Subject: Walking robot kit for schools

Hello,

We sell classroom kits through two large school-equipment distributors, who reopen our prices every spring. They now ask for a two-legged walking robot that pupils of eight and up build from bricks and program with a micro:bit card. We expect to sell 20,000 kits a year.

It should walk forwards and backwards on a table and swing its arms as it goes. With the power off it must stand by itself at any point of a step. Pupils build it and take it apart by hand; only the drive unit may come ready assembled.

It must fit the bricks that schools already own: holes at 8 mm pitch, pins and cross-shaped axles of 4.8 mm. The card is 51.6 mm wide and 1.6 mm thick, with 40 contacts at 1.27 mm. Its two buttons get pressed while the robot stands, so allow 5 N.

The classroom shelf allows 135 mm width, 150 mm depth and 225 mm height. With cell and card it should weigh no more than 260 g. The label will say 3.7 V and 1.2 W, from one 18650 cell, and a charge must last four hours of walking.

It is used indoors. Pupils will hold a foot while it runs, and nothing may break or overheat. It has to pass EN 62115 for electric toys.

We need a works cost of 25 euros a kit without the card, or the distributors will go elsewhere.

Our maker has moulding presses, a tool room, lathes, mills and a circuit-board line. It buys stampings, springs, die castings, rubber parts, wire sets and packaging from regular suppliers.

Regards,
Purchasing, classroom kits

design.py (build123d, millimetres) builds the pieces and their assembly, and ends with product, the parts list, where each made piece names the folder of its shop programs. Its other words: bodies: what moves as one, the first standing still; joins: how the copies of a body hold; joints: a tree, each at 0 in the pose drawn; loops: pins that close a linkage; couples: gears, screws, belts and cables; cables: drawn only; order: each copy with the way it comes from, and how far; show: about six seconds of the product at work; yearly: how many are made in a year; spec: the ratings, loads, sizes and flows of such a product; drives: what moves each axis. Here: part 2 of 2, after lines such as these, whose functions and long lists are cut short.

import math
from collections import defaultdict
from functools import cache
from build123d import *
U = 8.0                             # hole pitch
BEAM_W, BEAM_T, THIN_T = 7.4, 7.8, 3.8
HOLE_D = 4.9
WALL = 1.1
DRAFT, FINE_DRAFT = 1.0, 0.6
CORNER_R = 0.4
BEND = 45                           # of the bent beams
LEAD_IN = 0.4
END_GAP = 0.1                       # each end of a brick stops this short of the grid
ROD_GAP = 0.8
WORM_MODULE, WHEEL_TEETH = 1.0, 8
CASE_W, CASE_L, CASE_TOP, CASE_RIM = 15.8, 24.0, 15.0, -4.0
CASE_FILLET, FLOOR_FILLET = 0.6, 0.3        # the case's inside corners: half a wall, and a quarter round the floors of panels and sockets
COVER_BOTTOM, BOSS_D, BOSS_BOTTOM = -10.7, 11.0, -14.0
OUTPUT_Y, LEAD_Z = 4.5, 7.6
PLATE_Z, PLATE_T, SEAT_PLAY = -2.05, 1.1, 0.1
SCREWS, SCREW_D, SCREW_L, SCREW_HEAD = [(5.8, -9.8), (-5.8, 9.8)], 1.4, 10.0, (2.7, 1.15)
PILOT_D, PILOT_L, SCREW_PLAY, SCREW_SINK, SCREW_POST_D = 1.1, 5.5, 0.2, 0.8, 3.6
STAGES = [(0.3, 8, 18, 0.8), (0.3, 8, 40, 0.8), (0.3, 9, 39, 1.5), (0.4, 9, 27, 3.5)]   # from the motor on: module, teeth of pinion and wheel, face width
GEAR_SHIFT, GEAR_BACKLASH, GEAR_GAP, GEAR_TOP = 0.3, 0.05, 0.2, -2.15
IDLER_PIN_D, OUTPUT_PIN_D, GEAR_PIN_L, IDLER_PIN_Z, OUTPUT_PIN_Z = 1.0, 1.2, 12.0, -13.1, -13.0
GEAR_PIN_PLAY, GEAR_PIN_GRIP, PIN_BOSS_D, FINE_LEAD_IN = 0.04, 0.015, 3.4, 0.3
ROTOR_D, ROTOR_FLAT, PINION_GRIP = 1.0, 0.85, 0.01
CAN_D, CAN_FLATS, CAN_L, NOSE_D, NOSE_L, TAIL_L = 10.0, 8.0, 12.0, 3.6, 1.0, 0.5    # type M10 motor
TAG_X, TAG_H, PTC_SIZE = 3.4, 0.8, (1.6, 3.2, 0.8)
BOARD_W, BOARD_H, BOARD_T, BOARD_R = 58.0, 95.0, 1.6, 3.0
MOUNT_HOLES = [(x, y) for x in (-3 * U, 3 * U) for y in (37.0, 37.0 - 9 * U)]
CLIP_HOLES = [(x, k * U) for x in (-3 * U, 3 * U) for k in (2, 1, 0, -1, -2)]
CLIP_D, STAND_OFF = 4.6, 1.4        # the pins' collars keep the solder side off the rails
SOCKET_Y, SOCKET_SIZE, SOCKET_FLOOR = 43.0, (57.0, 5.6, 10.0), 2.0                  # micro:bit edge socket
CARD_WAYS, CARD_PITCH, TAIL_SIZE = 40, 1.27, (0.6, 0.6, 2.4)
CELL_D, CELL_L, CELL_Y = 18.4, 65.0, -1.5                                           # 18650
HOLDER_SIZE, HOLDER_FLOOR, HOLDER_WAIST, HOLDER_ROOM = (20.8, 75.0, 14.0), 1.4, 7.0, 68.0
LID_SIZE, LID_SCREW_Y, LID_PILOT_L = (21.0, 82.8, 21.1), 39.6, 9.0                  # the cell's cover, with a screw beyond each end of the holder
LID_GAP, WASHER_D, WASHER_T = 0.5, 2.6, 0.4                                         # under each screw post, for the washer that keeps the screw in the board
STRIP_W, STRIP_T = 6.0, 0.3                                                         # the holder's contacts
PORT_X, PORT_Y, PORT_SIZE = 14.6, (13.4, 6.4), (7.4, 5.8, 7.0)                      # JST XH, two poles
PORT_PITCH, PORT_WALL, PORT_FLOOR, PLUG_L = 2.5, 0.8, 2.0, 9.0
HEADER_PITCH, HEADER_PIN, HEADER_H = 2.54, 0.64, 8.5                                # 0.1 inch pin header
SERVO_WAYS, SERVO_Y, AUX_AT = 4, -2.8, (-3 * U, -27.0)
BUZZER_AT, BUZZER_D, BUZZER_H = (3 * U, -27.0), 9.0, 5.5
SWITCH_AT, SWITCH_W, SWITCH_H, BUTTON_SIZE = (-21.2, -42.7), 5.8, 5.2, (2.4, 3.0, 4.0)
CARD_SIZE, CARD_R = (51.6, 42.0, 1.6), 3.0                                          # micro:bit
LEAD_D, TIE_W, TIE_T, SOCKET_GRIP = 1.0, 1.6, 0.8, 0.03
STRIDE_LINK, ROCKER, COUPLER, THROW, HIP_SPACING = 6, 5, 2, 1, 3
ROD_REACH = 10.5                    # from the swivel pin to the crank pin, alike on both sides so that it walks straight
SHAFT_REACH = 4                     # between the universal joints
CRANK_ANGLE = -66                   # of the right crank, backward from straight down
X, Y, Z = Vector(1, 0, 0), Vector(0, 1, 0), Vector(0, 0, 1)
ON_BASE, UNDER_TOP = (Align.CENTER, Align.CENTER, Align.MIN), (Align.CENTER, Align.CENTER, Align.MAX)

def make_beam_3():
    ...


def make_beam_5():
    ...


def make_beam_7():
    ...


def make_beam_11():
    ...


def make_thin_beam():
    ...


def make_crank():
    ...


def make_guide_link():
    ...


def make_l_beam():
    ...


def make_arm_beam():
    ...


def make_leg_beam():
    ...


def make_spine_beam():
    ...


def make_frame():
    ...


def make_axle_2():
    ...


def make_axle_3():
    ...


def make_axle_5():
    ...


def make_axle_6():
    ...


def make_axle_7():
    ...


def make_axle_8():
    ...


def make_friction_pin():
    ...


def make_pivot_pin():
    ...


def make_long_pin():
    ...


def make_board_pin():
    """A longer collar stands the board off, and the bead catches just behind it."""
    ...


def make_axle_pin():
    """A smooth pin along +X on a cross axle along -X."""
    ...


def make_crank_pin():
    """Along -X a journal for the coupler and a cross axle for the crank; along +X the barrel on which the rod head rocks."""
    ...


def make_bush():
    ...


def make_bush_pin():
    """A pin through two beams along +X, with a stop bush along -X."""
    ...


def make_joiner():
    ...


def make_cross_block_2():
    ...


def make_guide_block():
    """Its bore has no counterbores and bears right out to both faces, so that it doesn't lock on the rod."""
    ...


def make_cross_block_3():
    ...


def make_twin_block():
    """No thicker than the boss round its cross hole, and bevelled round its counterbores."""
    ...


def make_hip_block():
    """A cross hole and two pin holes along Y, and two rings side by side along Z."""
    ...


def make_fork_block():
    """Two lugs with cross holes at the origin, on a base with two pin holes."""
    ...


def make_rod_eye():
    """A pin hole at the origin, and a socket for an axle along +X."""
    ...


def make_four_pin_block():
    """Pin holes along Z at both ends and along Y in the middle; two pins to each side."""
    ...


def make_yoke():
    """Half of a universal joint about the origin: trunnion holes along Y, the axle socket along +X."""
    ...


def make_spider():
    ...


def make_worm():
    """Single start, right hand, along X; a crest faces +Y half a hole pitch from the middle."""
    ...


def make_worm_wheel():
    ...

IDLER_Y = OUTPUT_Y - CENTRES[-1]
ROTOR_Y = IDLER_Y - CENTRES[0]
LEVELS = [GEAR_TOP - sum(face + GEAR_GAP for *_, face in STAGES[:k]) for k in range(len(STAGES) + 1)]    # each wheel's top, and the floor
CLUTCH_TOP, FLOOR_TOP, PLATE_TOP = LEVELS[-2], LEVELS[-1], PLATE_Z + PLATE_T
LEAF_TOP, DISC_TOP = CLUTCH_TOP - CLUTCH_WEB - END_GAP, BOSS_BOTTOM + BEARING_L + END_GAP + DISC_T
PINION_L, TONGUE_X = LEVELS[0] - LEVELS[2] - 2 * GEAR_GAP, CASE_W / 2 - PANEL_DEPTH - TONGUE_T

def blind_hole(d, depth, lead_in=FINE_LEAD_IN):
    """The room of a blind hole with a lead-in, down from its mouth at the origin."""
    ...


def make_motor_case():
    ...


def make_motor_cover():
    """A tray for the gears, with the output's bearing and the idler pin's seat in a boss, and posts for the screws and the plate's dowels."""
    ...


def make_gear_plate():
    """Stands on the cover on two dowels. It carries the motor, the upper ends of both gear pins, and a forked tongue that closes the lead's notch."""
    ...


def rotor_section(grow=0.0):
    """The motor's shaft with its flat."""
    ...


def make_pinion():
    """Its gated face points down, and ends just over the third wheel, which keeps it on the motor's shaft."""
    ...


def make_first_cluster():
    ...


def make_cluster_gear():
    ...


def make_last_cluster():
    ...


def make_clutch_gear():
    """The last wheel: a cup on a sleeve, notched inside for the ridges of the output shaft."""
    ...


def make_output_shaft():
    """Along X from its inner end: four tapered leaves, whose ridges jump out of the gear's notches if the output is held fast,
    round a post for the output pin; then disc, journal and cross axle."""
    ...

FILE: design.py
# ---------------------------------------------------------------- board and bought parts

def make_board():
    with BuildPart() as part:
        with BuildSketch():
            RectangleRounded(BOARD_W, BOARD_H, BOARD_R)
            with Locations(*MOUNT_HOLES):
                Circle(HOLE_D / 2, mode=Mode.SUBTRACT)
            with Locations(*CLIP_HOLES):
                Circle(CLIP_D / 2, mode=Mode.SUBTRACT)
            with Locations(*[(0, CELL_Y + s * LID_SCREW_Y) for s in (1, -1)]):
                Circle((SCREW_D + SCREW_PLAY) / 2, mode=Mode.SUBTRACT)
        extrude(amount=BOARD_T)
    return part.part


def make_cell_cover():
    """A hood over the cell and its holder. It stands on the board with both ends, and its skirts close the holder's waists."""
    width, length, height = LID_SIZE
    pilot = blind_hole(PILOT_D, LID_PILOT_L)
    with BuildPart() as part:
        with BuildSketch():
            RectangleRounded(width, length, WALL)
        extrude(amount=height, taper=FINE_DRAFT)
        fillet(part.edges().group_by(Axis.Z)[-1], CASE_FILLET)
        with BuildSketch():
            Rectangle(width - 2 * WALL, length - 2 * WALL)
            with GridLocations(0, 2 * LID_SCREW_Y, 1, 2):
                Rectangle(SCREW_POST_D, SCREW_POST_D, mode=Mode.SUBTRACT)
        extrude(amount=height - WALL, taper=FINE_DRAFT, mode=Mode.SUBTRACT)
        # The sides are cut back round the holder
        with BuildSketch(Plane.YZ):
            Rectangle(HOLDER_SIZE[1] + 2 * SEAT_PLAY, HOLDER_SIZE[2] + SEAT_PLAY, align=(Align.CENTER, Align.MIN))
            with Locations((0, HOLDER_WAIST + 2 * SEAT_PLAY)):
                Rectangle(4 * U, U, align=(Align.CENTER, Align.MIN), mode=Mode.SUBTRACT)
        extrude(amount=2 * U, both=True, mode=Mode.SUBTRACT)
        with GridLocations(0, 2 * LID_SCREW_Y, 1, 2):
            Box(U / 2, U, 2 * LID_GAP, mode=Mode.SUBTRACT)
        with Locations(*[(0, s * LID_SCREW_Y, LID_GAP) for s in (1, -1)]):
            add(pilot, rotation=(180, 0, 0), mode=Mode.SUBTRACT)
    return part.part


def make_screw_washer():
    """It grips the thread of a cover's screw behind the board, so that the loosened screw stays there."""
    with BuildPart() as part:
        Cylinder(WASHER_D / 2, WASHER_T, align=ON_BASE)
        Cylinder((SCREW_D - GEAR_PIN_GRIP) / 2, U, mode=Mode.SUBTRACT)
    return part.part


def can_section(grow=0.0):
    with BuildSketch() as section:
        Circle((CAN_D + grow) / 2)
        Rectangle(2 * CAN_D, CAN_FLATS + grow, mode=Mode.INTERSECT)
    return section.sketch


def make_motor_can():
    """The motor's front face is Z = 0; two solder tags stand on its end cap."""
    section = can_section()
    with BuildPart() as part:
        extrude(section, CAN_L)
        with Locations((0, 0, -NOSE_L)):
            Cylinder(NOSE_D / 2, NOSE_L + CAN_L + TAIL_L, align=ON_BASE)
        with Locations((TAG_X, 0, CAN_L), (-TAG_X, 0, CAN_L)):
            Box(LEAD_D, LEAD_IN, TAG_H, align=ON_BASE)
        Cylinder((ROTOR_D + END_GAP) / 2, 2 * CAN_L, mode=Mode.SUBTRACT)
    return part.part


def make_motor_shaft():
    bottom, section = GEAR_TOP - PINION_L - PLATE_TOP, rotor_section()
    with BuildPart() as part:
        with Locations((0, 0, -NOSE_L)):
            Cylinder(ROTOR_D / 2, NOSE_L + CAN_L - END_GAP, align=ON_BASE)
        extrude(section, -bottom, dir=-Z)
    return part.part


def make_motor_fuse():
    """It lies on the motor's end cap, between one tag and the red wire, and opens if the motor stalls or runs hot."""
    with BuildPart() as part:
        Box(*PTC_SIZE, align=(Align.CENTER, Align.MIN, Align.MIN))
    return part.part


def make_cable_tie():
    """Drawn tight round both wires, along X; too large for the fork in which they leave the case."""
    with BuildPart() as part:
        with BuildSketch(Plane.YZ):
            SlotOverall(2 * LEAD_D + END_GAP + 2 * TIE_T, LEAD_D + 2 * TIE_T, rotation=90)
            SlotOverall(2 * LEAD_D + END_GAP, LEAD_D, rotation=90, mode=Mode.SUBTRACT)
        extrude(amount=-TIE_W)
    return part.part


def gear_pin(d):
    with BuildPart() as part:
        Cylinder(d / 2, GEAR_PIN_L, align=ON_BASE)
        chamfer(part.edges().filter_by(GeomType.CIRCLE), d / 10)
    return part.part


def make_idler_pin():
    return gear_pin(IDLER_PIN_D)


def make_output_pin():
    return gear_pin(OUTPUT_PIN_D)


def make_case_screw():
    head_d, head_h = SCREW_HEAD
    with BuildPart() as part:
        Cylinder(head_d / 2, head_h, align=ON_BASE)
        fillet(part.edges().sort_by(Axis.Z)[-1], CORNER_R)
        with Locations((0, 0, head_h)), PolarLocations(0, 2, angular_range=180):
            Box(SCREW_D, CORNER_R, head_h, mode=Mode.SUBTRACT)
        Cylinder(SCREW_D / 2, SCREW_L, align=UNDER_TOP)
        chamfer(part.edges().sort_by(Axis.Z)[0], PILOT_D / 2)
    return part.part


def make_cell():
    button_d, button_h, bead_r, bead_down = 6.6, 1.2, 0.8, 4.5
    with BuildPart() as part:
        Cylinder(CELL_D / 2, CELL_L - button_h, align=ON_BASE)
        chamfer(part.edges().filter_by(GeomType.CIRCLE), LEAD_IN)
        Cylinder(button_d / 2, CELL_L, align=ON_BASE)
        with Locations((0, 0, CELL_L - bead_down)):
            Torus((CELL_D + bead_r) / 2, bead_r, mode=Mode.SUBTRACT)  # the groove on which the cap is crimped
    return part.part


def make_cell_holder():
    width, length, height = HOLDER_SIZE
    with BuildPart() as part:
        Box(width, length, height, align=ON_BASE)
        with Locations((0, 0, HOLDER_FLOOR + CELL_D / 2)):
            Cylinder((CELL_D + LEAD_IN) / 2, HOLDER_ROOM, rotation=(90, 0, 0), mode=Mode.SUBTRACT)
        with BuildSketch(Plane.YZ):
            with Locations((0, HOLDER_WAIST)):
                Trapezoid(CELL_L - 2 * U, height, 60, rotation=180, align=(Align.CENTER, Align.MAX))
        extrude(amount=width, both=True, mode=Mode.SUBTRACT)
        with Locations((0, 0, height)), GridLocations(0, HOLDER_ROOM + STRIP_T, 1, 2):
            Box(STRIP_W, STRIP_T, height, align=UNDER_TOP, mode=Mode.SUBTRACT)
    return part.part


def make_cell_contact():
    """A strip in the holder's end wall, folded back at its top; the sprung end is drawn pressed against the cell."""
    wall, top, touch = HOLDER_ROOM / 2, HOLDER_SIZE[2], CELL_L / 2 - SOCKET_GRIP
    with BuildPart() as part:
        with BuildSketch(Plane.YZ):
            with Locations((touch, top)):
                RectangleRounded(wall + STRIP_T - touch, 2 * top, 2 * STRIP_T, align=(Align.MIN, Align.MAX))
            with Locations((touch + STRIP_T, top - STRIP_T)):
                RectangleRounded(wall - touch - STRIP_T, 2 * top, STRIP_T, align=(Align.MIN, Align.MAX), mode=Mode.SUBTRACT)
            with Locations((wall, HOLDER_WAIST)):
                Rectangle(U, 4 * top, align=(Align.MAX, Align.MAX), mode=Mode.SUBTRACT)
            Rectangle(2 * CELL_L, top, align=(Align.CENTER, Align.MIN), mode=Mode.INTERSECT)
        extrude(amount=STRIP_W / 2, both=True)
    return part.part


def make_card_socket():
    with BuildPart() as part:
        with BuildSketch():
            RectangleRounded(*SOCKET_SIZE[:2], WALL)
        extrude(amount=SOCKET_SIZE[2])
        with Locations((0, 0, SOCKET_FLOOR)):
            Box(CARD_SIZE[0], CARD_SIZE[2] - SOCKET_GRIP, SOCKET_SIZE[2], align=ON_BASE, mode=Mode.SUBTRACT)
    return part.part


def make_socket_contact():
    """The tail of a contact, which comes out of the socket's upper side and runs down to its pad."""
    with BuildPart() as part:
        Box(*TAIL_SIZE, align=(Align.CENTER, Align.MIN, Align.MIN))
    return part.part


def make_motor_socket():
    width, depth, height = PORT_SIZE
    with BuildPart() as part:
        Box(width, depth, height, align=ON_BASE)
        with Locations((0, 0, PORT_FLOOR)):
            Box(width - 2 * PORT_WALL, depth - 2 * PORT_WALL, height, align=ON_BASE, mode=Mode.SUBTRACT)
            with Locations((0, -depth / 2, 0)):
                Box(PORT_PITCH, depth, height, align=ON_BASE, mode=Mode.SUBTRACT)
    return part.part


def make_motor_plug():
    """Keyed by a rib in the socket's slot."""
    width, depth, _ = PORT_SIZE
    with BuildPart() as part:
        Box(width - 2 * PORT_WALL + SOCKET_GRIP, depth - 2 * PORT_WALL + SOCKET_GRIP, PLUG_L, align=ON_BASE)
        with Locations((0, -depth / 2 + PORT_WALL, 0)):
            Box(PORT_PITCH - LEAD_IN, 2 * PORT_WALL, PLUG_L / 2, align=ON_BASE)
    return part.part


def header(ways):
    """A strip of square pins along Y."""
    with BuildPart() as part:
        with BuildSketch():
            with GridLocations(0, HEADER_PITCH, 1, ways):
                Rectangle(HEADER_PITCH - END_GAP, HEADER_PITCH - LEAD_IN)
            Rectangle(HEADER_PITCH - 2 * LEAD_IN, ways * HEADER_PITCH)
        extrude(amount=HEADER_PITCH)
        with GridLocations(0, HEADER_PITCH, 1, ways):
            Box(HEADER_PIN, HEADER_PIN, HEADER_H, align=ON_BASE)
    return part.part


def make_servo_header():
    return header(SERVO_WAYS)


def make_aux_header():
    return header(3)


def make_buzzer():
    with BuildPart() as part:
        Cylinder(BUZZER_D / 2, BUZZER_H, align=ON_BASE)
        fillet(part.edges().sort_by(Axis.Z)[-1], CORNER_R)
        with Locations((0, 0, BUZZER_H)):
            Cylinder(WALL / 2, BUZZER_H, mode=Mode.SUBTRACT)
    return part.part


def make_switch_body():
    with BuildPart() as part:
        Box(SWITCH_W, SWITCH_W, SWITCH_H, align=ON_BASE)
    return part.part


def make_switch_button():
    with BuildPart() as part:
        Box(*BUTTON_SIZE, align=ON_BASE)
        chamfer(part.edges().group_by(Axis.Z)[-1], LEAD_IN)
    return part.part


# The controller card: its contact edge lies along X, and its parts stand on both faces
def make_card():
    width, length, thickness = CARD_SIZE
    with BuildPart() as part:
        with BuildSketch():
            RectangleRounded(width, length, CARD_R, align=(Align.CENTER, Align.MIN))
            with Locations(*[(k * HEADER_PITCH / 2, 6.9) for k in (-17, -9, 0, 9, 17)]):
                Circle(2.0, mode=Mode.SUBTRACT)
        extrude(amount=thickness / 2, both=True)
        with Locations((14.0, 30.0, -thickness / 2), (-13.0, 27.0, -thickness / 2)):
            Box(6.0, 6.0, 1.8)  # processor and interface chip
    return part.part


def make_card_button():
    with BuildPart() as part:
        Box(6.0, 6.0, 3.4, align=ON_BASE)
        Cylinder(1.7, 4.3, align=ON_BASE)
    return part.part


def make_card_led():
    with BuildPart() as part:
        Box(1.0, 1.8, 0.6, align=ON_BASE)
    return part.part


def make_card_usb():
    with BuildPart() as part:
        with BuildSketch(Plane.XZ):
            RectangleRounded(7.6, 2.8, 1.0, align=(Align.CENTER, Align.MIN))
        extrude(amount=5.4)
        offset(amount=-0.3, openings=part.faces().sort_by(Axis.Y)[-1])
    return part.part


def make_card_battery_socket():
    with BuildPart() as part:
        Box(7.8, 7.0, 5.4, align=(Align.CENTER, Align.MAX, Align.MIN))
        with Locations((0, 0, 1.0)):
            Box(4.8, 10.0, 3.4, align=ON_BASE, mode=Mode.SUBTRACT)
            Box(2.4, 6.0, 5.4, align=ON_BASE, mode=Mode.SUBTRACT)
    return part.part


# ---------------------------------------------------------------- the linkage

SIDES = {"right": -1, "left": 1}


def down(angle):
    """Straight down, swung backward by angle."""
    return (-Z).rotate(Axis.X, angle)


def apex(a, to_a, b, to_b):
    """The point in the YZ plane that is to_a from a and to_b from b, on the front side."""
    base, way = (b - a).length, (b - a).normalized()
    along = (to_a**2 - to_b**2 + base**2) / (2 * base)
    return a + way * along + way.cross(X) * math.sqrt(to_a**2 - along**2)


class Side:
    """Where the pivots of one side lie, from its front hip, at a crank angle. s: -1 right, 1 left."""

    def __init__(self, s, crank_angle, hip=Vector(0, U, 0)):
        self.s, self.out = s, X * s
        self.hip, self.rear_hip = hip, hip + Y * HIP_SPACING * U
        self.shaft, self.shoulder = hip + Z * 4 * U, hip + (Y + Z * 8) * U

        # Crank and rocker; the front leg makes a parallelogram with the rear one
        self.crank = down(crank_angle)
        self.pin = self.shaft + self.crank * THROW * U
        self.knee = apex(self.pin, COUPLER * U, self.rear_hip, ROCKER * U)
        self.coupler = (self.knee - self.pin).normalized()
        self.leg = (self.rear_hip - self.knee).normalized().rotate(Axis.X, -BEND)
        self.ankle = hip + self.leg * STRIDE_LINK * U
        self.roll_axis = self.ankle + (self.out - Z * 2) * U

        # The foot rolls until the rod reaches the crank pin
        self.ball = self.pin + self.out * (4 * U + ROD_GAP)
        low, high = -30.0, 30.0
        for _ in range(40):
            self.set_roll((low + high) / 2)
            low, high = (self.roll, high) if (self.ball - self.swivel).length > ROD_REACH * U else (low, self.roll)
        self.rod = (self.ball - self.swivel).normalized()

        # The arm's rod passes one hole behind the coupler's end
        self.guide = self.pin + self.coupler * 3 * U
        sight = self.guide - self.shoulder
        self.arm = sight.normalized().rotate(Axis.X, math.degrees(math.asin(U / sight.length)))
        self.ahead = self.arm.cross(X)

    def set_roll(self, angle):
        """Lifts the outer edge of the foot by angle."""
        self.roll = angle
        self.across, self.up = (v.rotate(Axis.Y, -self.s * angle) for v in (self.out, Z))
        self.fork = self.roll_axis + (Y * 2 + self.across * 3.5 + self.up) * U
        sight = self.ball - self.fork
        self.link = (sight - self.across * sight.dot(self.across)).normalized()
        self.swivel, self.back = self.fork + self.link * U, self.link.cross(self.across) * self.s

    def layer(self, point, n):
        """The point, n beams out from the centre plane."""
        return point + self.out * n * U

    def sole(self, hole, rank):
        """A hole of the foot, counted outward from the roll axis and backward from the front ankle."""
        return self.roll_axis + (self.across * hole + Y * rank) * U


CRANKS = {"right": CRANK_ANGLE, "left": CRANK_ANGLE + 180}
STANCE = Side(1, CRANKS["left"])
HIP_Z = BEAM_W / 2 - min(STANCE.sole(hole, 0).Z for hole in (0, 6))
LINKS = {name: Side(s, CRANKS[name], Vector(0, U, HIP_Z)) for name, s in SIDES.items()}


def grid(x, y, z):
    """A point of the torso in hole pitches: from the worm's axis, and up from the hips."""
    return Vector(x * U, y * U, HIP_Z + z * U)


MOTOR = grid(0, -2, 15)
BOARD = Plane(grid(0, 4.5, 2) + Y * STAND_OFF - Z * min(y for _, y in MOUNT_HOLES), x_dir=-X, z_dir=Y)
SHAFT_OFFSET = MOTOR.Y + OUTPUT_Y
SLANT = Vector(0, SHAFT_OFFSET, math.sqrt((SHAFT_REACH * U) ** 2 - SHAFT_OFFSET**2)).normalized()
LOWER_JOINT = grid(0, 0, 8)
UPPER_JOINT = LOWER_JOINT + SLANT * SHAFT_REACH * U
RATIOS = [-wheel / pinion for _, pinion, wheel, _ in STAGES]
CLUSTERS = [("Last cluster", "third gear", IDLER_Y, 2), ("Cluster gear", "second gear", OUTPUT_Y, 1), ("First cluster", "first gear", IDLER_Y, 0)]     # piece, body, pin, stage
WORM_TURN = WHEEL_TEETH * (CRANK_ANGLE + 90) - 180      # at 0 a crest of the worm faces a gap of the wheel
OUTER_TRUNNION = X.rotate(Axis.Z, WORM_TURN)            # in the yokes on the worm and on the motor
INNER_TRUNNION = SLANT.cross(OUTER_TRUNNION).normalized()


def geared(way, stages):
    """A direction on a gear so many stages up the train from the motor's output."""
    return way.rotate(Axis.Z, WORM_TURN * math.prod(RATIOS[len(RATIOS) - stages:]))


def in_motor(y, z, x=0.0):
    return MOTOR + Vector(x, y, z)


def on_board(x, y, z=0.0):
    """A point over the board's rear face."""
    return BOARD.from_local_coords((x, y, BOARD_T + z))


# ---------------------------------------------------------------- the building guide

places, bodies, joins, order = defaultdict(list), defaultdict(list), [], []
benches = [order]


def part_at(piece, body, origin, x_dir, z_dir=None, snap=(), press=(), **other):
    """Adds a copy of a piece to a body, with what it is joined to, and returns its name."""
    z_dir = z_dir if z_dir is not None else Vector(x_dir).cross(Y if abs(Vector(x_dir).X) > 0.5 else X)
    places[piece].append(Plane(origin, x_dir=x_dir, z_dir=z_dir).location)
    name = f"{piece}-{len(places[piece])}"
    bodies[body].append(name)
    joins.extend([name, mate, how] for how, mates in dict(snap=snap, press=press, **other).items() for mate in mates)
    return name


def fit(way, *copies, travel=4 * U):
    """A step of assembly: the copies come from that way; without one, they are laid down first."""
    benches[-1].append({"put": list(copies)} | ({"from": [round(v, 5) for v in way], "travel": travel} if way is not None else {}))
    return copies[0] if len(copies) == 1 else copies


def put(way, *args, travel=4 * U, **joined):
    return fit(way, part_at(*args, **joined), travel=travel)


def begin(group):
    """What follows is built aside, until finish()."""
    benches.append([])
    benches[-2].append({"group": group, "steps": benches[-1]})


def finish(way, travel=6 * U):
    benches.pop()
    fit(way, "@" + benches[-1][-1]["group"], travel=travel)


def build_spine():
    """Two spine beams with the worm's bearings, the wheel and the hip block between them."""
    spine = {1: put(None, "Spine beam", "torso", grid(1, -3, 10), Y, -X)}
    key = put(-X, "Axle 3", "torso", grid(0, 1, 2), X, Z, press=[spine[1]])
    hip_block = put(-X, "Hip block", "torso", grid(0, 1, 2), -Z, Y, press=[key])
    bearing_axles = [put(-X, piece, "torso", grid(0, 1, z), X, Z, press=[spine[1]]) for piece, z in (("Axle 3", 3), ("Axle 5", 6))]
    for axle_, z in zip(bearing_axles, (3, 6)):
        put(-X, "Cross block 2", "torso", grid(0, 1, z), -Y, Z, press=[axle_])
    wheel = put(Y, "Worm wheel", "crankshaft", grid(0, 1, 4), down(CRANK_ANGLE), X)
    crankshaft = put(-X, "Axle 5", "crankshaft", grid(0, 1, 4), X, down(CRANK_ANGLE), press=[wheel])
    spine[-1] = put(-X, "Spine beam", "torso", grid(-1, -3, 10), Y, -X, press=[key, *bearing_axles])
    for s in (-1, 1):
        put(X * s, "Bush", "torso", grid(2 * s, 1, 6), X * s, Z, press=[bearing_axles[1]])
    put(-Y, "Worm", "worm", grid(0, 0, 4.5), Z, -OUTER_TRUNNION)
    worm_axle = put(-Z, "Axle 6", "worm", grid(0, 0, 4.5), Z, OUTER_TRUNNION, travel=8 * U)
    put(-Z, "Bush", "worm", grid(0, 0, 2), -Z, OUTER_TRUNNION, press=[worm_axle])
    return spine, hip_block, crankshaft, worm_axle


def build_joint(name, centre, lower, upper, axle_):
    """A universal joint, pushed on the axle below it. lower, upper: (body, way of the socket, trunnion axis)."""
    begin(name)
    yoke = lambda body, way, axis: ("Yoke", body, centre, way, way.cross(axis))
    first = put(None, *yoke(*lower), press=[axle_])
    spider = put(-lower[1], "Spider", name, centre, OUTER_TRUNNION, OUTER_TRUNNION.cross(INNER_TRUNNION), snap=[first], travel=U)
    second = put(upper[1], *yoke(*upper), snap=[spider], travel=U)
    finish(-lower[1], 2 * U)
    return second


def build_drive_shaft(worm_axle):
    yoke = build_joint("lower spider", LOWER_JOINT, ("worm", -Z, OUTER_TRUNNION), ("middle shaft", SLANT, INNER_TRUNNION), worm_axle)
    middle = (LOWER_JOINT + UPPER_JOINT) / 2
    axle_ = put(SLANT, "Axle 3", "middle shaft", middle, SLANT, INNER_TRUNNION, press=[yoke])
    put(SLANT, "Bush", "middle shaft", middle, SLANT, INNER_TRUNNION, press=[axle_])
    return build_joint("upper spider", UPPER_JOINT, ("middle shaft", -SLANT, INNER_TRUNNION), ("motor output", Z, OUTER_TRUNNION), axle_)


def build_gear_motor(yoke):
    """Four spur stages on two steel pins, each pressed in below and guided by the plate above; two screws draw the cover up to the case"""
    begin("gear motor")
    cover = put(None, "Motor cover", "torso", MOTOR, X, Z)
    put(Z, "Idler pin", "torso", in_motor(IDLER_Y, IDLER_PIN_Z), X, Z, press=[cover])
    begin("output")
    shaft = put(None, "Output shaft", "motor output", in_motor(OUTPUT_Y, LEAF_TOP), -Z, geared(X, 0), press=[yoke])
    put(Z, "Output pin", "motor output", in_motor(OUTPUT_Y, OUTPUT_PIN_Z), X, Z, press=[shaft])
    put(Z, "Clutch gear", "motor output", in_motor(OUTPUT_Y, CLUTCH_TOP), geared(-Y, 0), Z)
    finish(Z, 4 * U)
    # Both pins and all teeth get a PTFE grease on a PAO base, which is safe on ABS
    for piece, body, y, stage in CLUSTERS:
        put(Z, piece, body, in_motor(y, LEVELS[stage]), geared(Y if y == IDLER_Y else -Y, 3 - stage), Z)
    begin("motor plate")
    plate = put(None, "Gear plate", "torso", MOTOR, X, Z, press=[cover])
    face = in_motor(ROTOR_Y, PLATE_TOP)
    can, rotor = fit(Z, part_at("Motor can", "torso", face, X, Z, press=[plate]), part_at("Motor rotor", "rotor", face, geared(Y, 4), Z))
    put(-Z, "Pinion", "rotor", in_motor(ROTOR_Y, GEAR_TOP - PINION_L), geared(Y, 4), -Z, press=[rotor])
    put(Z, "Motor fuse", "torso", face + Vector(-TAG_X, LEAD_IN / 2, CAN_L), X, Z, solder=[can])
    finish(Z)
    # The finished lead, with its plug and tie, is laid into the plate's fork
    put(Z, "Cable tie", "torso", in_motor(0, LEAD_Z, TONGUE_X), X, Z)
    put(Z, "Motor case", "torso", MOTOR, X, Z)
    fit(-Z, *[part_at("Case screw", "torso", in_motor(y, COVER_BOTTOM + SCREW_SINK, x), X, -Z) for x, y in SCREWS], travel=2 * U)
    finish(Z)


def build_head(spine):
    axles = fit(X, *[part_at("Axle 7", "torso", grid(0, y, 15), X, Z) for y in (-4, 0)], travel=6 * U)
    frames = {}
    for name, s in SIDES.items():
        out = X * s
        put(out, "Thin beam", "torso", grid(1.25 * s, -4, 15), Y, X, press=axles)
        pins = fit(out, part_at("Friction pin", "torso", grid(1.5 * s, -1, 10), out, snap=[spine[s]]),
                   part_at("Axle pin", "torso", grid(1.5 * s, -3, 10), out, press=[spine[s]]))
        begin(f"{name} cheek")
        frames[s] = put(None, "Frame", "torso", grid(2 * s, -2, 12), Z, X)
        block = part_at("Four-pin block", "torso", grid(2 * s, -2, 10), Y, X, snap=[frames[s], *pins])
        benches[-1].append({"put": [block], "path": [[0, 0, 1.5 * U], [2 * U * s, 0, 0]]})
        finish(out)
        fit(out, *[part_at("Bush", "torso", grid(3 * s, y, 15), out, Y, press=[axle_]) for y, axle_ in zip((-4, 0), axles)])
    return frames


def build_back(frames):
    """Neck and back frames, and the shoulder beams that tie them together."""
    pins = []
    for s in (-1, 1):
        pins.append(put(Y, "Long pin", "torso", grid(2 * s, 0.5, 10), Y, snap=[frames[s]]))
        put(Y, "Beam 5", "torso", grid(2 * s, 1, 10), Z, Y, snap=[pins[-1]])
    neck = put(Y, "Frame", "torso", grid(0, 2, 11), Z, Y, snap=pins)
    # A press on the card's buttons pulls at the neck's upper corners, where a pin would let go
    for s in (-1, 1):
        stop = put(X * s, "Bush", "torso", grid(2 * s, -1, 14), -Y)
        axle_ = put(Y, "Axle 5", "torso", grid(2 * s, 1, 14), Y, press=[stop], travel=6 * U)
        put(Y, "Bush", "torso", grid(2 * s, 3, 14), Y, press=[axle_])
    back = put(Y, "Frame", "torso", grid(0, 3, 10), X, Y)
    shoulders = {}
    for s in (-1, 1):
        out = X * s
        block = put(out, "Four-pin block", "torso", grid(3 * s, 2, 10), Z, Y, snap=[neck])
        pin_ = put(out, "Friction pin", "torso", grid(3.5 * s, 3, 11), out, snap=[back])
        shoulders[s] = put(out, "L beam", "torso", grid(4 * s, 2, 8), Z, -X, snap=[block, pin_])
    return back, shoulders


def build_pelvis(hip_block):
    pin_ = put(X, "Long pin", "torso", grid(0.5, 1, 1), -X, snap=[hip_block])
    beams = {s: put(X * s, "L beam", "torso", grid(s, 1 + HIP_SPACING, 0), -Y, -X, snap=[pin_]) for s in (-1, 1)}
    return beams, put(X, "Axle 7", "torso", grid(0, 1, 0), X, Z, travel=6 * U)


def build_leg(name, k, hip_beam, hip_axle):
    """Toes, ankle and both leg links are built aside and pushed on the two hip pivots."""
    foot, ankle, front, rear = (f"{name} {part}" for part in ("foot", "ankle", "front leg", "rear leg"))
    hip_pin = put(k.out, "Axle pin", "torso", k.layer(k.rear_hip, 1.5), k.out, press=[hip_beam])
    begin(f"{name} leg")
    toe = put(None, "Beam 7 yellow", foot, k.sole(0, 1), k.across, Y)
    foot_axle = put(-Y, "Axle 7", ankle, k.sole(0, 2), Y, Z, travel=6 * U)
    put(Y, "Bush", ankle, k.sole(0, 2), Y, Z, press=[foot_axle])
    blocks = [put(way, "Cross block 3", ankle, k.sole(0, rank), Z, X, press=[foot_axle]) for way, rank in ((-Y, 0), (Y, HIP_SPACING))]
    pins = fit(-Y, *[part_at("Long pin", foot, k.sole(hole, 0.5), -Y, snap=[toe]) for hole in (2, 6)])
    put(-Y, "Beam 5", foot, k.sole(2, 0), k.across, Y, snap=pins)
    put(-Y, "Beam 7 orange", foot, k.sole(0, -1), k.across, Y, snap=pins)
    pivots = fit(k.out, *[part_at("Pivot pin", ankle, k.layer(k.ankle + Y * n * U, 1.5), k.out, snap=[block]) for n, block in zip((0, HIP_SPACING), blocks)])
    put(k.out, "Beam 7 yellow", front, k.layer(k.hip, 2), k.leg, X, snap=[pivots[0]])

    begin(f"{name} shin")
    along = lambda n, layer: k.layer(k.rear_hip + k.leg * n * U, layer)
    shin = put(None, "Beam 5", rear, along(1, 1), k.leg, X)
    pins = fit(k.out, part_at("Axle pin", rear, along(3, 1.5), -k.out, k.leg, snap=[shin]),
               *[part_at("Friction pin", rear, along(n, 1.5), k.out, snap=[shin]) for n in (1, 4, 5)])
    thigh = put(k.out, "Leg beam", rear, along(3, 2), -k.leg, X, press=[pins[0]], snap=[pins[1], hip_pin])
    put(k.out, "Beam 3", rear, along(4, 2), k.leg, X, snap=[*pins[2:], pivots[1]])
    finish(k.out)
    finish(k.out, 8 * U)
    put(k.out, "Bush", "torso", k.layer(k.hip, 3), k.out, Z, press=[hip_axle])
    return toe, thigh


def build_crank(name, k, crankshaft, thigh):
    crank = put(k.out, "Crank", "crankshaft", k.layer(k.shaft, 2), k.crank, X, press=[crankshaft])
    knee = put(k.out, "Axle pin", f"{name} rear leg", k.layer(k.knee, 2.5), k.out, (k.knee - k.rear_hip).normalized(), press=[thigh])
    coupler = put(k.out, "L beam", f"{name} coupler", k.layer(k.guide, 3), -k.coupler, -X, snap=[knee])
    return coupler, put(k.out, "Crank pin", "crankshaft", k.layer(k.pin, 3.5), k.out, k.crank, press=[crank])

def build_foot_rod(name, k, toe, crank_pin):
    """The rod from the crank pin to the fork on the foot, and then the heel."""
    foot, swivel, rod = (f"{name} {part}" for part in ("foot", "swivel", "foot rod"))
    eye, sideways = k.swivel + k.back * U, k.rod.cross(k.back)
    begin(f"{name} rod")
    fork = put(None, "Fork block", foot, k.fork, -k.up, Y)
    block = put(k.up, "Cross block 2", swivel, k.swivel, -k.link, k.across)
    put(k.across, "Axle 2", foot, k.fork, k.across, Y, press=[fork])
    pin_ = put(k.back, "Axle pin", swivel, k.swivel + k.back * U / 2, k.back, k.link, press=[block])
    below = put(k.back, "Rod eye", rod, eye, k.rod, k.back, snap=[pin_])
    for piece, units in (("Axle 8", 4.5), ("Joiner", 8.5), ("Axle 2", 9.5)):
        below = put(k.rod, piece, rod, eye + k.rod * units * U, k.rod, k.back, press=[below])
    put(k.rod, "Twin block", rod, eye + k.rod * (ROD_REACH - 0.5) * U, -k.back, sideways, press=[below], snap=[crank_pin])
    finish(k.out, 8 * U)

    stops = fit(Y, *[part_at("Bush pin", foot, k.sole(hole, 2.5), -Y, k.across, snap=[fork, toe]) for hole in (3, 4)])
    pins = fit(Y, *[part_at("Axle pin", foot, k.sole(hole, 3.5), Y, k.up, press=[stop]) for hole, stop in zip((3, 4), stops)])
    heel = put(Y, "Beam 7 yellow", foot, k.sole(0, 4), k.across, Y, snap=pins)
    pins = fit(Y, *[part_at("Friction pin", foot, k.sole(hole, 4.5), Y, snap=[heel]) for hole in (1, 6)])
    put(Y, "Beam 7 orange", foot, k.sole(0, 5), k.across, Y, snap=pins)


def build_arm(name, k, shoulder, coupler):
    """The arm, with the guide on its rod, is pushed on the shoulder and the coupler's end."""
    arm, guide = f"{name} arm", f"{name} guide"
    pivots = fit(k.out, part_at("Axle pin", "torso", k.layer(k.shoulder, 4.5), k.out, press=[shoulder]),
                 part_at("Axle pin", f"{name} coupler", k.layer(k.guide, 3.5), k.out, k.coupler, press=[coupler]))
    elbow, forearm = k.shoulder + k.arm * 2 * U, k.ahead.rotate(Axis.X, BEND)
    hand = lambda n, layer: k.layer(elbow + (k.ahead * 3 + forearm * n) * U, layer)
    begin(arm)
    rod = put(None, "Axle 7 dark", arm, k.layer(k.shoulder + k.arm * 4 * U, 5), k.arm, X)
    block = put(-k.arm, "Cross block 3", arm, k.layer(elbow, 5), k.ahead, X, press=[rod])
    put(-k.arm, "Rod eye", arm, k.layer(k.shoulder, 5), k.arm, X, press=[rod], snap=[pivots[0]])
    pins = fit(k.out, *[part_at("Long pin", arm, k.layer(elbow + k.ahead * n * U, 5.5), -k.out, snap=[block]) for n in (1, 2)])
    outer = put(k.out, "Arm beam yellow", arm, k.layer(elbow, 6), k.ahead, X, snap=pins)
    wrist = put(-k.out, "Axle 3", arm, hand(3, 5), X, forearm, press=[outer])
    if name == "right":
        holder = put(-k.out, "Cross block 2", arm, hand(3, 5), forearm, forearm.cross(X), press=[wrist])
        put(forearm.cross(X), "Bush pin", arm, hand(4, 5) + forearm.cross(X) * 1.5 * U, -forearm.cross(X), X, snap=[holder])
    else:
        pins += (put(-k.out, "Long pin", arm, hand(1, 5.5), -k.out, snap=[outer]),)
        put(-k.out, "Beam 3", arm, hand(1, 5), forearm, X, snap=[pins[-1]])
    put(-k.out, "Arm beam orange", arm, k.layer(elbow, 4), k.ahead, X, snap=pins, press=[wrist])

    begin(guide)
    top = k.guide - k.arm * U
    link = put(None, "Guide link", guide, k.layer(top, 4), k.arm, X, snap=[pivots[1]])
    stub = put(k.out, "Axle 2", guide, k.layer(top, 4.5), X, k.arm, press=[link])
    put(k.out, "Guide block", guide, k.layer(top, 5), -k.ahead, k.arm, press=[stub])
    finish(k.arm)
    finish(k.out, 8 * U)


def build_backpack(back):
    pins = []
    for s in (-1, 1):
        pair = fit(Y, *[part_at("Friction pin", "torso", grid(3 * s, 3.5, z), Y, snap=[back]) for z in (8, 12)])
        rail = put(Y, "Beam 11", "torso", grid(3 * s, 4, 2), Z, Y, snap=pair)
        pins += fit(Y, *[part_at("Board pin", "torso", grid(3 * s, 4.5, z), Y, snap=[rail]) for z in (2, 11)])
    begin("backpack")
    board = put(None, "Board", "torso", BOARD.origin, -X, Y, snap=pins)
    socket, holder, port = (part_at(piece, "torso", on_board(x, y), -X, Y, solder=[board])
                            for piece, x, y in (("Card socket", 0, SOCKET_Y), ("Cell holder", 0, CELL_Y), ("Motor socket", -PORT_X, PORT_Y[0])))
    tails = [on_board((k - (CARD_WAYS - 1) / 2) * CARD_PITCH, SOCKET_Y + SOCKET_SIZE[1] / 2) for k in range(CARD_WAYS)]
    fit(Y, socket, *[part_at("Socket contact", "torso", tail, -X, Y) for tail in tails])
    contacts = [part_at("Cell contact", "torso", on_board(0, CELL_Y), X * s, Y) for s in (-1, 1)]
    fit(Y, holder, *contacts)
    fit(Y, port)
    soldered = lambda piece, x, y: part_at(piece, "torso", on_board(x, y), -X, Y, solder=[board])
    for s in (-1, 1):
        fit(Y, *[soldered(f"Servo {pole} header", s * (PORT_X + k * HEADER_PITCH), SERVO_Y) for k, pole in enumerate(("ground", "supply", "signal"), -1)])
    fit(Y, *[soldered(piece, AUX_AT[0] + s * HEADER_PITCH / 2, AUX_AT[1]) for s, piece in ((-1, "5 V header"), (1, "5 V header ground row"))])
    fit(Y, soldered("Buzzer", *BUZZER_AT))
    fit(Y, part_at("Switch body", "torso", on_board(*SWITCH_AT), -X, Y, solder=[board]),
        part_at("Switch button", "torso", on_board(*SWITCH_AT, SWITCH_H), -X, Y))
    # The teacher lays the cell in and drives the cover's screws from the board's front, before pupils get the board
    ends = [CELL_Y + s * LID_SCREW_Y for s in (1, -1)]
    washers = fit(Y, *[part_at("Screw washer", "torso", on_board(0, y), -X, Y) for y in ends])
    put(Y, "Cell", "torso", on_board(0, CELL_Y - CELL_L / 2, HOLDER_FLOOR + CELL_D / 2), X, Z, snap=[holder])
    put(Y, "Cell cover", "torso", on_board(0, CELL_Y), -X, Y)
    fit(-Y, *[part_at("Case screw", "torso", on_board(0, y, -BOARD_T), X, -Y, press=[washer]) for y, washer in zip(ends, washers)], travel=2 * U)
    finish(Y)
    put(Y, "Motor plug", "torso", on_board(-PORT_X, PORT_Y[0], PORT_FLOOR), -X, Y, press=[port])

    edge, (_, length, thickness) = on_board(0, SOCKET_Y, SOCKET_FLOOR), CARD_SIZE
    card = part_at("Card", "torso", edge, X, Z, press=[socket])
    on_card = lambda piece, x, y, face: part_at(piece, "torso", edge + Vector(x, y, face * thickness / 2), X * face, Z * face, solder=[card])
    fit(Y, card,
        *[on_card("Card button", x, 21.0, 1) for x in (-20.0, 20.0)],
        *[on_card("Card LED", 4.0 * i, 21.0 + 4.0 * j, 1) for i in range(-2, 3) for j in range(-2, 3)],
        on_card("Card USB", 0, length + 1, -1), on_card("Card button", -10.5, length - 3.5, -1), on_card("Card battery socket", -19.5, length, -1))


def build():
    spine, hip_block, crankshaft, worm_axle = build_spine()
    build_gear_motor(build_drive_shaft(worm_axle))
    back, shoulders = build_back(build_head(spine))
    hip_beams, hip_axle = build_pelvis(hip_block)
    for name, k in LINKS.items():
        toe, thigh = build_leg(name, k, hip_beams[k.s], hip_axle)
        coupler, crank_pin = build_crank(name, k, crankshaft, thigh)
        build_foot_rod(name, k, toe, crank_pin)
        build_arm(name, k, shoulders[k.s], coupler)
    build_backpack(back)


build()

# ---------------------------------------------------------------- the pieces

YELLOW, ORANGE, RED, CYAN = "#ede61c plastic", "#e6740c plastic", "#cc2a36 plastic", "#22c0e2 plastic"
WHITE, LIGHT, GREY, DARK, BLACK = "#f2f2f0 plastic", "#c8c8ca plastic", "#9a9a9c plastic", "#4a4a4c plastic", "#222224 plastic"
ABS, POM, PA6 = "ABS", "acetal (POM)", "PA6"

MADE = {
    "Frame": ("frame", ABS, YELLOW), "Thin beam": ("thin_beam", ABS, CYAN), "Spine beam": ("spine_beam", ABS, DARK),
    "Beam 3": ("beam_3", ABS, LIGHT), "Beam 5": ("beam_5", ABS, WHITE), "Beam 11": ("beam_11", ABS, ORANGE),
    "Beam 7 yellow": ("beam_7", ABS, YELLOW), "Beam 7 orange": ("beam_7", ABS, ORANGE),
    "Arm beam yellow": ("arm_beam", ABS, YELLOW), "Arm beam orange": ("arm_beam", ABS, ORANGE),
    "L beam": ("l_beam", ABS, ORANGE), "Leg beam": ("leg_beam", ABS, RED), "Crank": ("crank", ABS, WHITE), "Guide link": ("guide_link", ABS, WHITE),
    "Cross block 2": ("cross_block_2", ABS, GREY), "Cross block 3": ("cross_block_3", ABS, ORANGE), "Guide block": ("guide_block", ABS, GREY),
    "Twin block": ("twin_block", ABS, RED), "Hip block": ("hip_block", ABS, GREY), "Fork block": ("fork_block", ABS, GREY),
    "Four-pin block": ("four_pin_block", POM, LIGHT), "Rod eye": ("rod_eye", ABS, WHITE), "Joiner": ("joiner", ABS, LIGHT),
    "Axle 2": ("axle_2", POM, RED), "Axle 3": ("axle_3", POM, GREY), "Axle 5": ("axle_5", POM, GREY), "Axle 6": ("axle_6", POM, DARK),
    "Axle 7": ("axle_7", POM, GREY), "Axle 7 dark": ("axle_7", POM, DARK), "Axle 8": ("axle_8", POM, DARK),
    "Friction pin": ("friction_pin", POM, BLACK), "Pivot pin": ("pivot_pin", POM, BLACK), "Board pin": ("board_pin", POM, BLACK), "Long pin": ("long_pin", POM, CYAN),
    "Axle pin": ("axle_pin", POM, CYAN), "Crank pin": ("crank_pin", POM, CYAN), "Bush pin": ("bush_pin", POM, RED), "Bush": ("bush", POM, LIGHT),
    "Yoke": ("yoke", POM, GREY), "Spider": ("spider", PA6, GREY), "Worm": ("worm", POM, WHITE), "Worm wheel": ("worm_wheel", PA6, GREY),
    "Motor case": ("motor_case", ABS, RED), "Motor cover": ("motor_cover", ABS, RED), "Gear plate": ("gear_plate", ABS, RED),
    "Pinion": ("pinion", PA6, WHITE), "First cluster": ("first_cluster", PA6, WHITE),
    "Cluster gear": ("cluster_gear", PA6, WHITE), "Last cluster": ("last_cluster", POM, WHITE),
    "Clutch gear": ("clutch_gear", PA6, WHITE), "Output shaft": ("output_shaft", POM, LIGHT), "Board": ("board", "FR4", BLACK),
    "Cell cover": ("cell_cover", ABS, DARK),
}
DC_MOTOR = "brushed DC motor M10, 3.7 V 0.8 W, 18000 rpm at 0.25 mN m, with suppression capacitor"
SWITCH = "latching push switch 5.8 x 5.8, 30 V 0.1 A"
CARD = "BBC micro:bit controller card, 3.3 V"
SERVO_HEADER = "servo pin header 3 x 4, 2.54 mm, of a black, a red and a yellow strip"
AUX_HEADER = "pin header 2 x 3, 2.54 mm, of a red and a black strip"
HOLDER, SOCKET = "18650 cell holder with sprung contacts", "micro:bit edge socket, 40 ways at 1.27 mm"
BOUGHT = {
    "Motor can": (DC_MOTOR, "steel", "steel", 3.6), "Motor rotor": (DC_MOTOR, "steel", "steel", 0.09),
    "Cable tie": ("miniature cable tie, 1.6 mm wide", WHITE, PA6, 0.02),
    "Screw washer": ("nylon retaining washer 2.6 x 0.4 mm, for a 1.4 mm screw", WHITE, PA6, 0.002),
    "Motor fuse": ("resettable PTC fuse 1206, holds 0.25 A, trips at 0.5 A, 16 V", BLACK, "HDPE", 0.01),
    "Cell holder": (HOLDER, BLACK, PA6, 5.4), "Cell contact": (HOLDER, "nickel", "spring steel", 0.3),
    "Card socket": (SOCKET, BLACK, PA6, 3.2), "Socket contact": (SOCKET, "tin", "phosphor bronze", 0.007),
    "Motor socket": ("JST XH socket, 2 poles, 3 A", "#efe6cf plastic", PA6, 0.3), "Motor plug": ("keyed motor lead plug, 2 poles, 3 A", BLACK, PA6, 0.3),
    "Servo ground header": (SERVO_HEADER, BLACK, PA6, 0.25), "Servo supply header": (SERVO_HEADER, RED, PA6, 0.25),
    "Servo signal header": (SERVO_HEADER, YELLOW, PA6, 0.25),
    "5 V header": (AUX_HEADER, RED, PA6, 0.2), "5 V header ground row": (AUX_HEADER, BLACK, PA6, 0.2),
    "Buzzer": ("magnetic buzzer 9 mm, 3 V, 42 ohm", BLACK, PA6, 0.7),
    "Switch body": (SWITCH, LIGHT, PA6, 0.3), "Switch button": (SWITCH, WHITE, POM, 0.05),
    "Cell": ("lithium-ion cell 18650, 3.7 V 2.0 Ah", "#1478e0 plastic", "steel", 45.0),
    "Card": (CARD, "#38383a plastic", "FR4", 7.0), "Card button": (CARD, GREY, PA6, 0.2), "Card LED": (CARD, WHITE, "PC", 0.01),
    "Card USB": (CARD, "steel", "steel", 0.3), "Card battery socket": (CARD, WHITE, PA6, 0.4),
}
pieces = {name: {"folder": folder, "material": material, "finish": finish_} for name, (folder, material, finish_) in MADE.items()}
pieces |= {name: {"bought": what, "finish": finish_, "material": material, "grams": grams} for name, (what, finish_, material, grams) in BOUGHT.items()}
pieces |= {"Idler pin": {"bought": "ISO2338 1x12"}, "Output pin": {"bought": "ISO2338 1.2x12"}, "Case screw": {"bought": "TAPPING 1.4x10"}}


def copies(name, piece):
    return [place * piece for place in places[name]]


if __name__ == "__main__":
    beam_7, arm_beam, axle_7 = make_beam_7(), make_arm_beam(), make_axle_7()
    assembly = Compound(children=[
        *copies("Frame", make_frame()),  # Frame
        *copies("Thin beam", make_thin_beam()),  # Thin beam
        *copies("Spine beam", make_spine_beam()),  # Spine beam
        *copies("Beam 3", make_beam_3()),  # Beam 3
        *copies("Beam 5", make_beam_5()),  # Beam 5
        *copies("Beam 11", make_beam_11()),  # Beam 11
        *copies("Beam 7 yellow", beam_7),  # Beam 7 yellow
        *copies("Beam 7 orange", beam_7),  # Beam 7 orange
        *copies("Arm beam yellow", arm_beam),  # Arm beam yellow
        *copies("Arm beam orange", arm_beam),  # Arm beam orange
        *copies("L beam", make_l_beam()),  # L beam
        *copies("Leg beam", make_leg_beam()),  # Leg beam
        *copies("Crank", make_crank()),  # Crank
        *copies("Guide link", make_guide_link()),  # Guide link
        *copies("Cross block 2", make_cross_block_2()),  # Cross block 2
        *copies("Cross block 3", make_cross_block_3()),  # Cross block 3
        *copies("Guide block", make_guide_block()),  # Guide block
        *copies("Twin block", make_twin_block()),  # Twin block
        *copies("Hip block", make_hip_block()),  # Hip block
        *copies("Fork block", make_fork_block()),  # Fork block
        *copies("Four-pin block", make_four_pin_block()),  # Four-pin block
        *copies("Rod eye", make_rod_eye()),  # Rod eye
        *copies("Joiner", make_joiner()),  # Joiner
        *copies("Axle 2", make_axle_2()),  # Axle 2
        *copies("Axle 3", make_axle_3()),  # Axle 3
        *copies("Axle 5", make_axle_5()),  # Axle 5
        *copies("Axle 6", make_axle_6()),  # Axle 6
        *copies("Axle 7", axle_7),  # Axle 7
        *copies("Axle 7 dark", axle_7),  # Axle 7 dark
        *copies("Axle 8", make_axle_8()),  # Axle 8
        *copies("Friction pin", make_friction_pin()),  # Friction pin
        *copies("Pivot pin", make_pivot_pin()),  # Pivot pin
        *copies("Board pin", make_board_pin()),  # Board pin
        *copies("Long pin", make_long_pin()),  # Long pin
        *copies("Axle pin", make_axle_pin()),  # Axle pin
        *copies("Crank pin", make_crank_pin()),  # Crank pin
        *copies("Bush pin", make_bush_pin()),  # Bush pin
        *copies("Bush", make_bush()),  # Bush
        *copies("Yoke", make_yoke()),  # Yoke
        *copies("Spider", make_spider()),  # Spider
        *copies("Worm", make_worm()),  # Worm
        *copies("Worm wheel", make_worm_wheel()),  # Worm wheel
        *copies("Motor case", make_motor_case()),  # Motor case
        *copies("Motor cover", make_motor_cover()),  # Motor cover
        *copies("Gear plate", make_gear_plate()),  # Gear plate
        *copies("Pinion", make_pinion()),  # Pinion
        *copies("First cluster", make_first_cluster()),  # First cluster
        *copies("Cluster gear", make_cluster_gear()),  # Cluster gear
        *copies("Last cluster", make_last_cluster()),  # Last cluster
        *copies("Clutch gear", make_clutch_gear()),  # Clutch gear
        *copies("Output shaft", make_output_shaft()),  # Output shaft
        *copies("Cell cover", make_cell_cover()),  # Cell cover
        *copies("Board", make_board()),  # Board
        *copies("Motor can", make_motor_can()),  # Motor can
        *copies("Motor rotor", make_motor_shaft()),  # Motor rotor
        *copies("Motor fuse", make_motor_fuse()),  # Motor fuse
        *copies("Cable tie", make_cable_tie()),  # Cable tie
        *copies("Screw washer", make_screw_washer()),  # Screw washer
        *copies("Cell holder", make_cell_holder()),  # Cell holder
        *copies("Cell contact", make_cell_contact()),  # Cell contact
        *copies("Card socket", make_card_socket()),  # Card socket
        *copies("Socket contact", make_socket_contact()),  # Socket contact
        *copies("Motor socket", make_motor_socket()),  # Motor socket
        *copies("Motor plug", make_motor_plug()),  # Motor plug
        *copies("Servo ground header", make_servo_header()),  # Servo ground header
        *copies("Servo supply header", make_servo_header()),  # Servo supply header
        *copies("Servo signal header", make_servo_header()),  # Servo signal header
        *copies("5 V header", make_aux_header()),  # 5 V header
        *copies("5 V header ground row", make_aux_header()),  # 5 V header ground row
        *copies("Buzzer", make_buzzer()),  # Buzzer
        *copies("Switch body", make_switch_body()),  # Switch body
        *copies("Switch button", make_switch_button()),  # Switch button
        *copies("Cell", make_cell()),  # Cell
        *copies("Card", make_card()),  # Card
        *copies("Card button", make_card_button()),  # Card button
        *copies("Card LED", make_card_led()),  # Card LED
        *copies("Card USB", make_card_usb()),  # Card USB
        *copies("Card battery socket", make_card_battery_socket()),  # Card battery socket
        *copies("Idler pin", make_idler_pin()),  # Idler pin
        *copies("Output pin", make_output_pin()),  # Output pin
        *copies("Case screw", make_case_screw()),  # Case screw
    ])


# ---------------------------------------------------------------- joints and wiring

def hinge(name, on, moves, at, axis=X, **more):
    return {"name": name, "type": "hinge", "on": on, "moves": moves, "at": at, "axis": axis} | more


def loop(a, b, at, axis=X):
    return {"between": [a, b], "at": at, "axis": axis}


def pitch(way):
    """The angle by which a direction is swung backward from straight down."""
    return math.degrees(math.atan2(way.Y, -way.Z))


def swing(poses, angle):
    """The range of a joint over these poses, from the first of them, with a degree to spare."""
    turns = [angle(k) - angle(poses[0]) for k in poses]
    return [math.floor(min(turns)) - 1, math.ceil(max(turns)) + 1]


def trunnion_range(drawn):
    """A trunnion rocks both ways by the slant of the middle shaft."""
    slant = SLANT.get_angle(Z)
    return [math.floor(-slant - drawn) - 1, math.ceil(slant - drawn) + 1]


SPIDER_AXIS = OUTER_TRUNNION.cross(INNER_TRUNNION)
OUTER_ROCK, INNER_ROCK = Z.get_signed_angle(SPIDER_AXIS, OUTER_TRUNNION), SPIDER_AXIS.get_signed_angle(SLANT, INNER_TRUNNION)

# Only the motor is driven (120 rpm, geared 146 to 1); the crank turns at 15 rpm. The linkage sets the other ranges, and they have no stops:
# hips and ankles swing 23 degrees, the feet roll 16 degrees each way, the rod eyes 18 each way, and the arms swing 9.
joints = [
    hinge("motor", "torso", "motor output", in_motor(OUTPUT_Y, COVER_BOTTOM), Z),
    *[hinge(body, "torso", body, in_motor(y, LEVELS[stage]), Z) for _, body, y, stage in CLUSTERS],
    hinge("rotor", "torso", "rotor", in_motor(ROTOR_Y, GEAR_TOP), Z),
    hinge("upper spider", "motor output", "upper spider", UPPER_JOINT, OUTER_TRUNNION, range=trunnion_range(OUTER_ROCK)),
    hinge("middle shaft", "upper spider", "middle shaft", UPPER_JOINT, INNER_TRUNNION, range=trunnion_range(INNER_ROCK)),
    hinge("lower spider", "middle shaft", "lower spider", LOWER_JOINT, INNER_TRUNNION, range=trunnion_range(-INNER_ROCK)),
    hinge("worm yoke", "lower spider", "worm", LOWER_JOINT, OUTER_TRUNNION, range=trunnion_range(-OUTER_ROCK)),
    hinge("crank", "torso", "crankshaft", grid(0, 1, 4)),
]
loops = [loop("worm", "torso", grid(0, 0, z), Z) for z in (3, 6)]
for name, k in LINKS.items():
    rear, front, ankle, foot, coupler, rod, swivel, arm, guide = (
        f"{name} {part}" for part in ("rear leg", "front leg", "ankle", "foot", "coupler", "foot rod", "swivel", "arm", "guide"))
    stride = [Side(k.s, CRANKS[name] + turn) for turn in range(0, 360, 15)]
    joints += [
        hinge(f"{name} hip", "torso", rear, k.layer(k.rear_hip, 2), range=swing(stride, lambda p: pitch(p.leg))),
        hinge(f"{name} rocker end", rear, coupler, k.layer(k.knee, 3), range=swing(stride, lambda p: pitch(p.coupler) - pitch(p.leg))),
        hinge(f"{name} rear ankle", rear, ankle, k.layer(k.ankle + Y * HIP_SPACING * U, 1.5), range=swing(stride, lambda p: -pitch(p.leg))),
        hinge(f"{name} front ankle", ankle, front, k.layer(k.ankle, 1.5), range=swing(stride, lambda p: pitch(p.leg))),
        hinge(f"{name} ankle roll", ankle, foot, k.sole(0, 2), Y, range=swing(stride, lambda p: -p.s * p.roll)),
        {"name": f"{name} rod head", "type": "ball", "on": "crankshaft", "moves": rod, "at": k.ball, "axis": X, "range": [-8, 8]},
        hinge(f"{name} rod eye", rod, swivel, k.swivel + k.back * U, k.back, range=swing(stride, lambda p: p.rod.get_signed_angle(p.link, p.back))),
        hinge(f"{name} shoulder", "torso", arm, k.layer(k.shoulder, 5), range=swing(stride, lambda p: pitch(p.arm))),
        hinge(f"{name} guide link", coupler, guide, k.layer(k.guide, 4), range=swing(stride, lambda p: pitch(p.arm) - pitch(p.coupler))),
    ]
    loops += [
        loop(coupler, "crankshaft", k.layer(k.pin, 3)),
        loop(front, "torso", k.layer(k.hip, 2)),
        *[loop(swivel, foot, k.fork + k.across * end * U / 2, k.across) for end in (-1, 1)],
        *[loop(guide, arm, k.layer(k.shoulder + k.arm * n * U, 5)) | {"type": "slot", "along": k.arm} for n in (5, 7)],
    ]

couples = [
    {"follows": "crank", "drive": "motor", "ratio": 1 / WHEEL_TEETH, "between": ["Worm wheel-1", "Worm-1"]},
    {"follows": "third gear", "drive": "motor", "ratio": RATIOS[3], "between": ["Last cluster-1", "Clutch gear-1"]},
    {"follows": "second gear", "drive": "third gear", "ratio": RATIOS[2], "between": ["Cluster gear-1", "Last cluster-1"]},
    {"follows": "first gear", "drive": "second gear", "ratio": RATIOS[1], "between": ["First cluster-1", "Cluster gear-1"]},
    {"follows": "rotor", "drive": "first gear", "ratio": RATIOS[0], "between": ["Pinion-1", "First cluster-1"]},
]

# The motor lead outside the case, from the hips' height: a point, the way it runs there, and the side of its black wire
LEAD_WAY = [
    ((11.4, -11.6, 127.3), Y, Z), ((10.6, 0, 126.2), (0, 4, -1), Z), ((10.2, 7.5, 118), -Z, Y), ((10.2, 7.5, 80), -Z, Y),
    ((15, 7, 66), -Z, Y), ((17.5, 13.5, 57.3), (2, 4, -1), Z), ((27, 25.3, 56), (3, 2, 0), Z), ((31.2, 33, 56.5), Y, Z),
    ((29.5, 44, 56), (-2, 5, 0), Z), ((22.5, 55.5, 57), (-2, 2, 1), Z), ((16, 57.5, 62), (-1, -1, 1), (-1, 0, -1)),
]


def wire(pole, colour):
    """From a tag of the motor (the red one from the fuse), out through the fork, down the neck and round the left rail to the plug. pole: 1 black, -1 red."""
    tag_z, apart = PLATE_TOP + CAN_L + (LEAD_D + END_GAP) / 2, pole * (LEAD_D + END_GAP) / 2
    if pole > 0:
        inside = [((TAG_X, ROTOR_Y + LEAD_IN / 2, tag_z), (-2, 1, 0)), ((-0.5, ROTOR_Y + CAN_FLATS / 2, tag_z), Y), ((1.8, 0.8, tag_z - 2.3), (1, 0, -1))]
    else:
        inside = [((-TAG_X, ROTOR_Y + LEAD_IN / 2 + PTC_SIZE[1], tag_z), Y), ((-1.1, 0.8, tag_z - 2.3), (1, 0, -1))]
    way = [
        *[(MOTOR + Vector(point), heading) for point, heading in inside],
        (in_motor(0, LEAD_Z + apart, TONGUE_X - TIE_W), X),
        (in_motor(0, LEAD_Z + apart, CASE_W / 2 - LEAD_IN), X),
        *[(Vector(point) + Z * HIP_Z + Vector(side).normalized() * apart, heading) for point, heading, side in LEAD_WAY],
        (on_board(pole * PORT_PITCH / 2 - PORT_X, PORT_Y[0], PORT_FLOOR + PLUG_L), -Y),
    ]
    return {"d": LEAD_D, "finish": colour, "through": [["torso", point, Vector(heading).normalized()] for point, heading in way]}


product = {
    "name": "Brick-built walking biped robot",
    "yearly": 20000,
    "pieces": pieces,
    "bodies": bodies,
    "joins": joins,
    "joints": joints,
    "loops": loops,
    "couples": couples,
    "drives": [{"joint": "motor", "by": ["Motor can-1", "Motor rotor-1"], "rated": 0.025, "peak": 0.05, "speed": 720, "brake": False}],
    # Supply rails, all on the board:
    #   VBAT  3.0 to 4.2 V, 2 A  from the 18650 cell, through DW01A protection, a polyfuse and MOSFETs that stay off if the cell is reversed;
    #                            it is charged at 0.44 A from USB (TP4056, thermistor)
    #   VM    3.0 to 4.2 V, 2 A  from VBAT through the MOSFETs of the push switch: motor bridges, servo headers, four RGB lamps, buzzer
    #   3V3   3.3 V, 0.6 A       from VM (AP2112K): the PWM chip and the bridges' sleep pins; the card through a diode, so that it can't feed back
    #   5V    5 V, 0.5 A         from VM (MT3608), through a polyfuse of its own: the six-pole 5 V header
    # Motor: 0.2 A running, 0.7 A stalled; card -> I2C -> PCA9685 -> DRV8847 (1 A) -> socket M1 -> plug -> the two wires below (26 AWG, 2 A) -> PTC fuse.
    # Sensors: the card's own compass and accelerometer, through the card socket. It has no brake or encoder: the worm holds the pose.
    # Stop: the push switch cuts VM and 3V3, and so the motor, also while the card is on its own USB lead.
    "cables": [wire(1, BLACK), wire(-1, RED)],
    "order": order,
    "show": [{"light": True, "seconds": 0.5}, {"move": {"motor": 2 * WHEEL_TEETH * 360}, "seconds": 8, "steady": True}],
    "spec": {"grams": 242, "size": [119, 136, 203], "volts": 3.7, "watts": 1.2, "run_hours": 4},
}
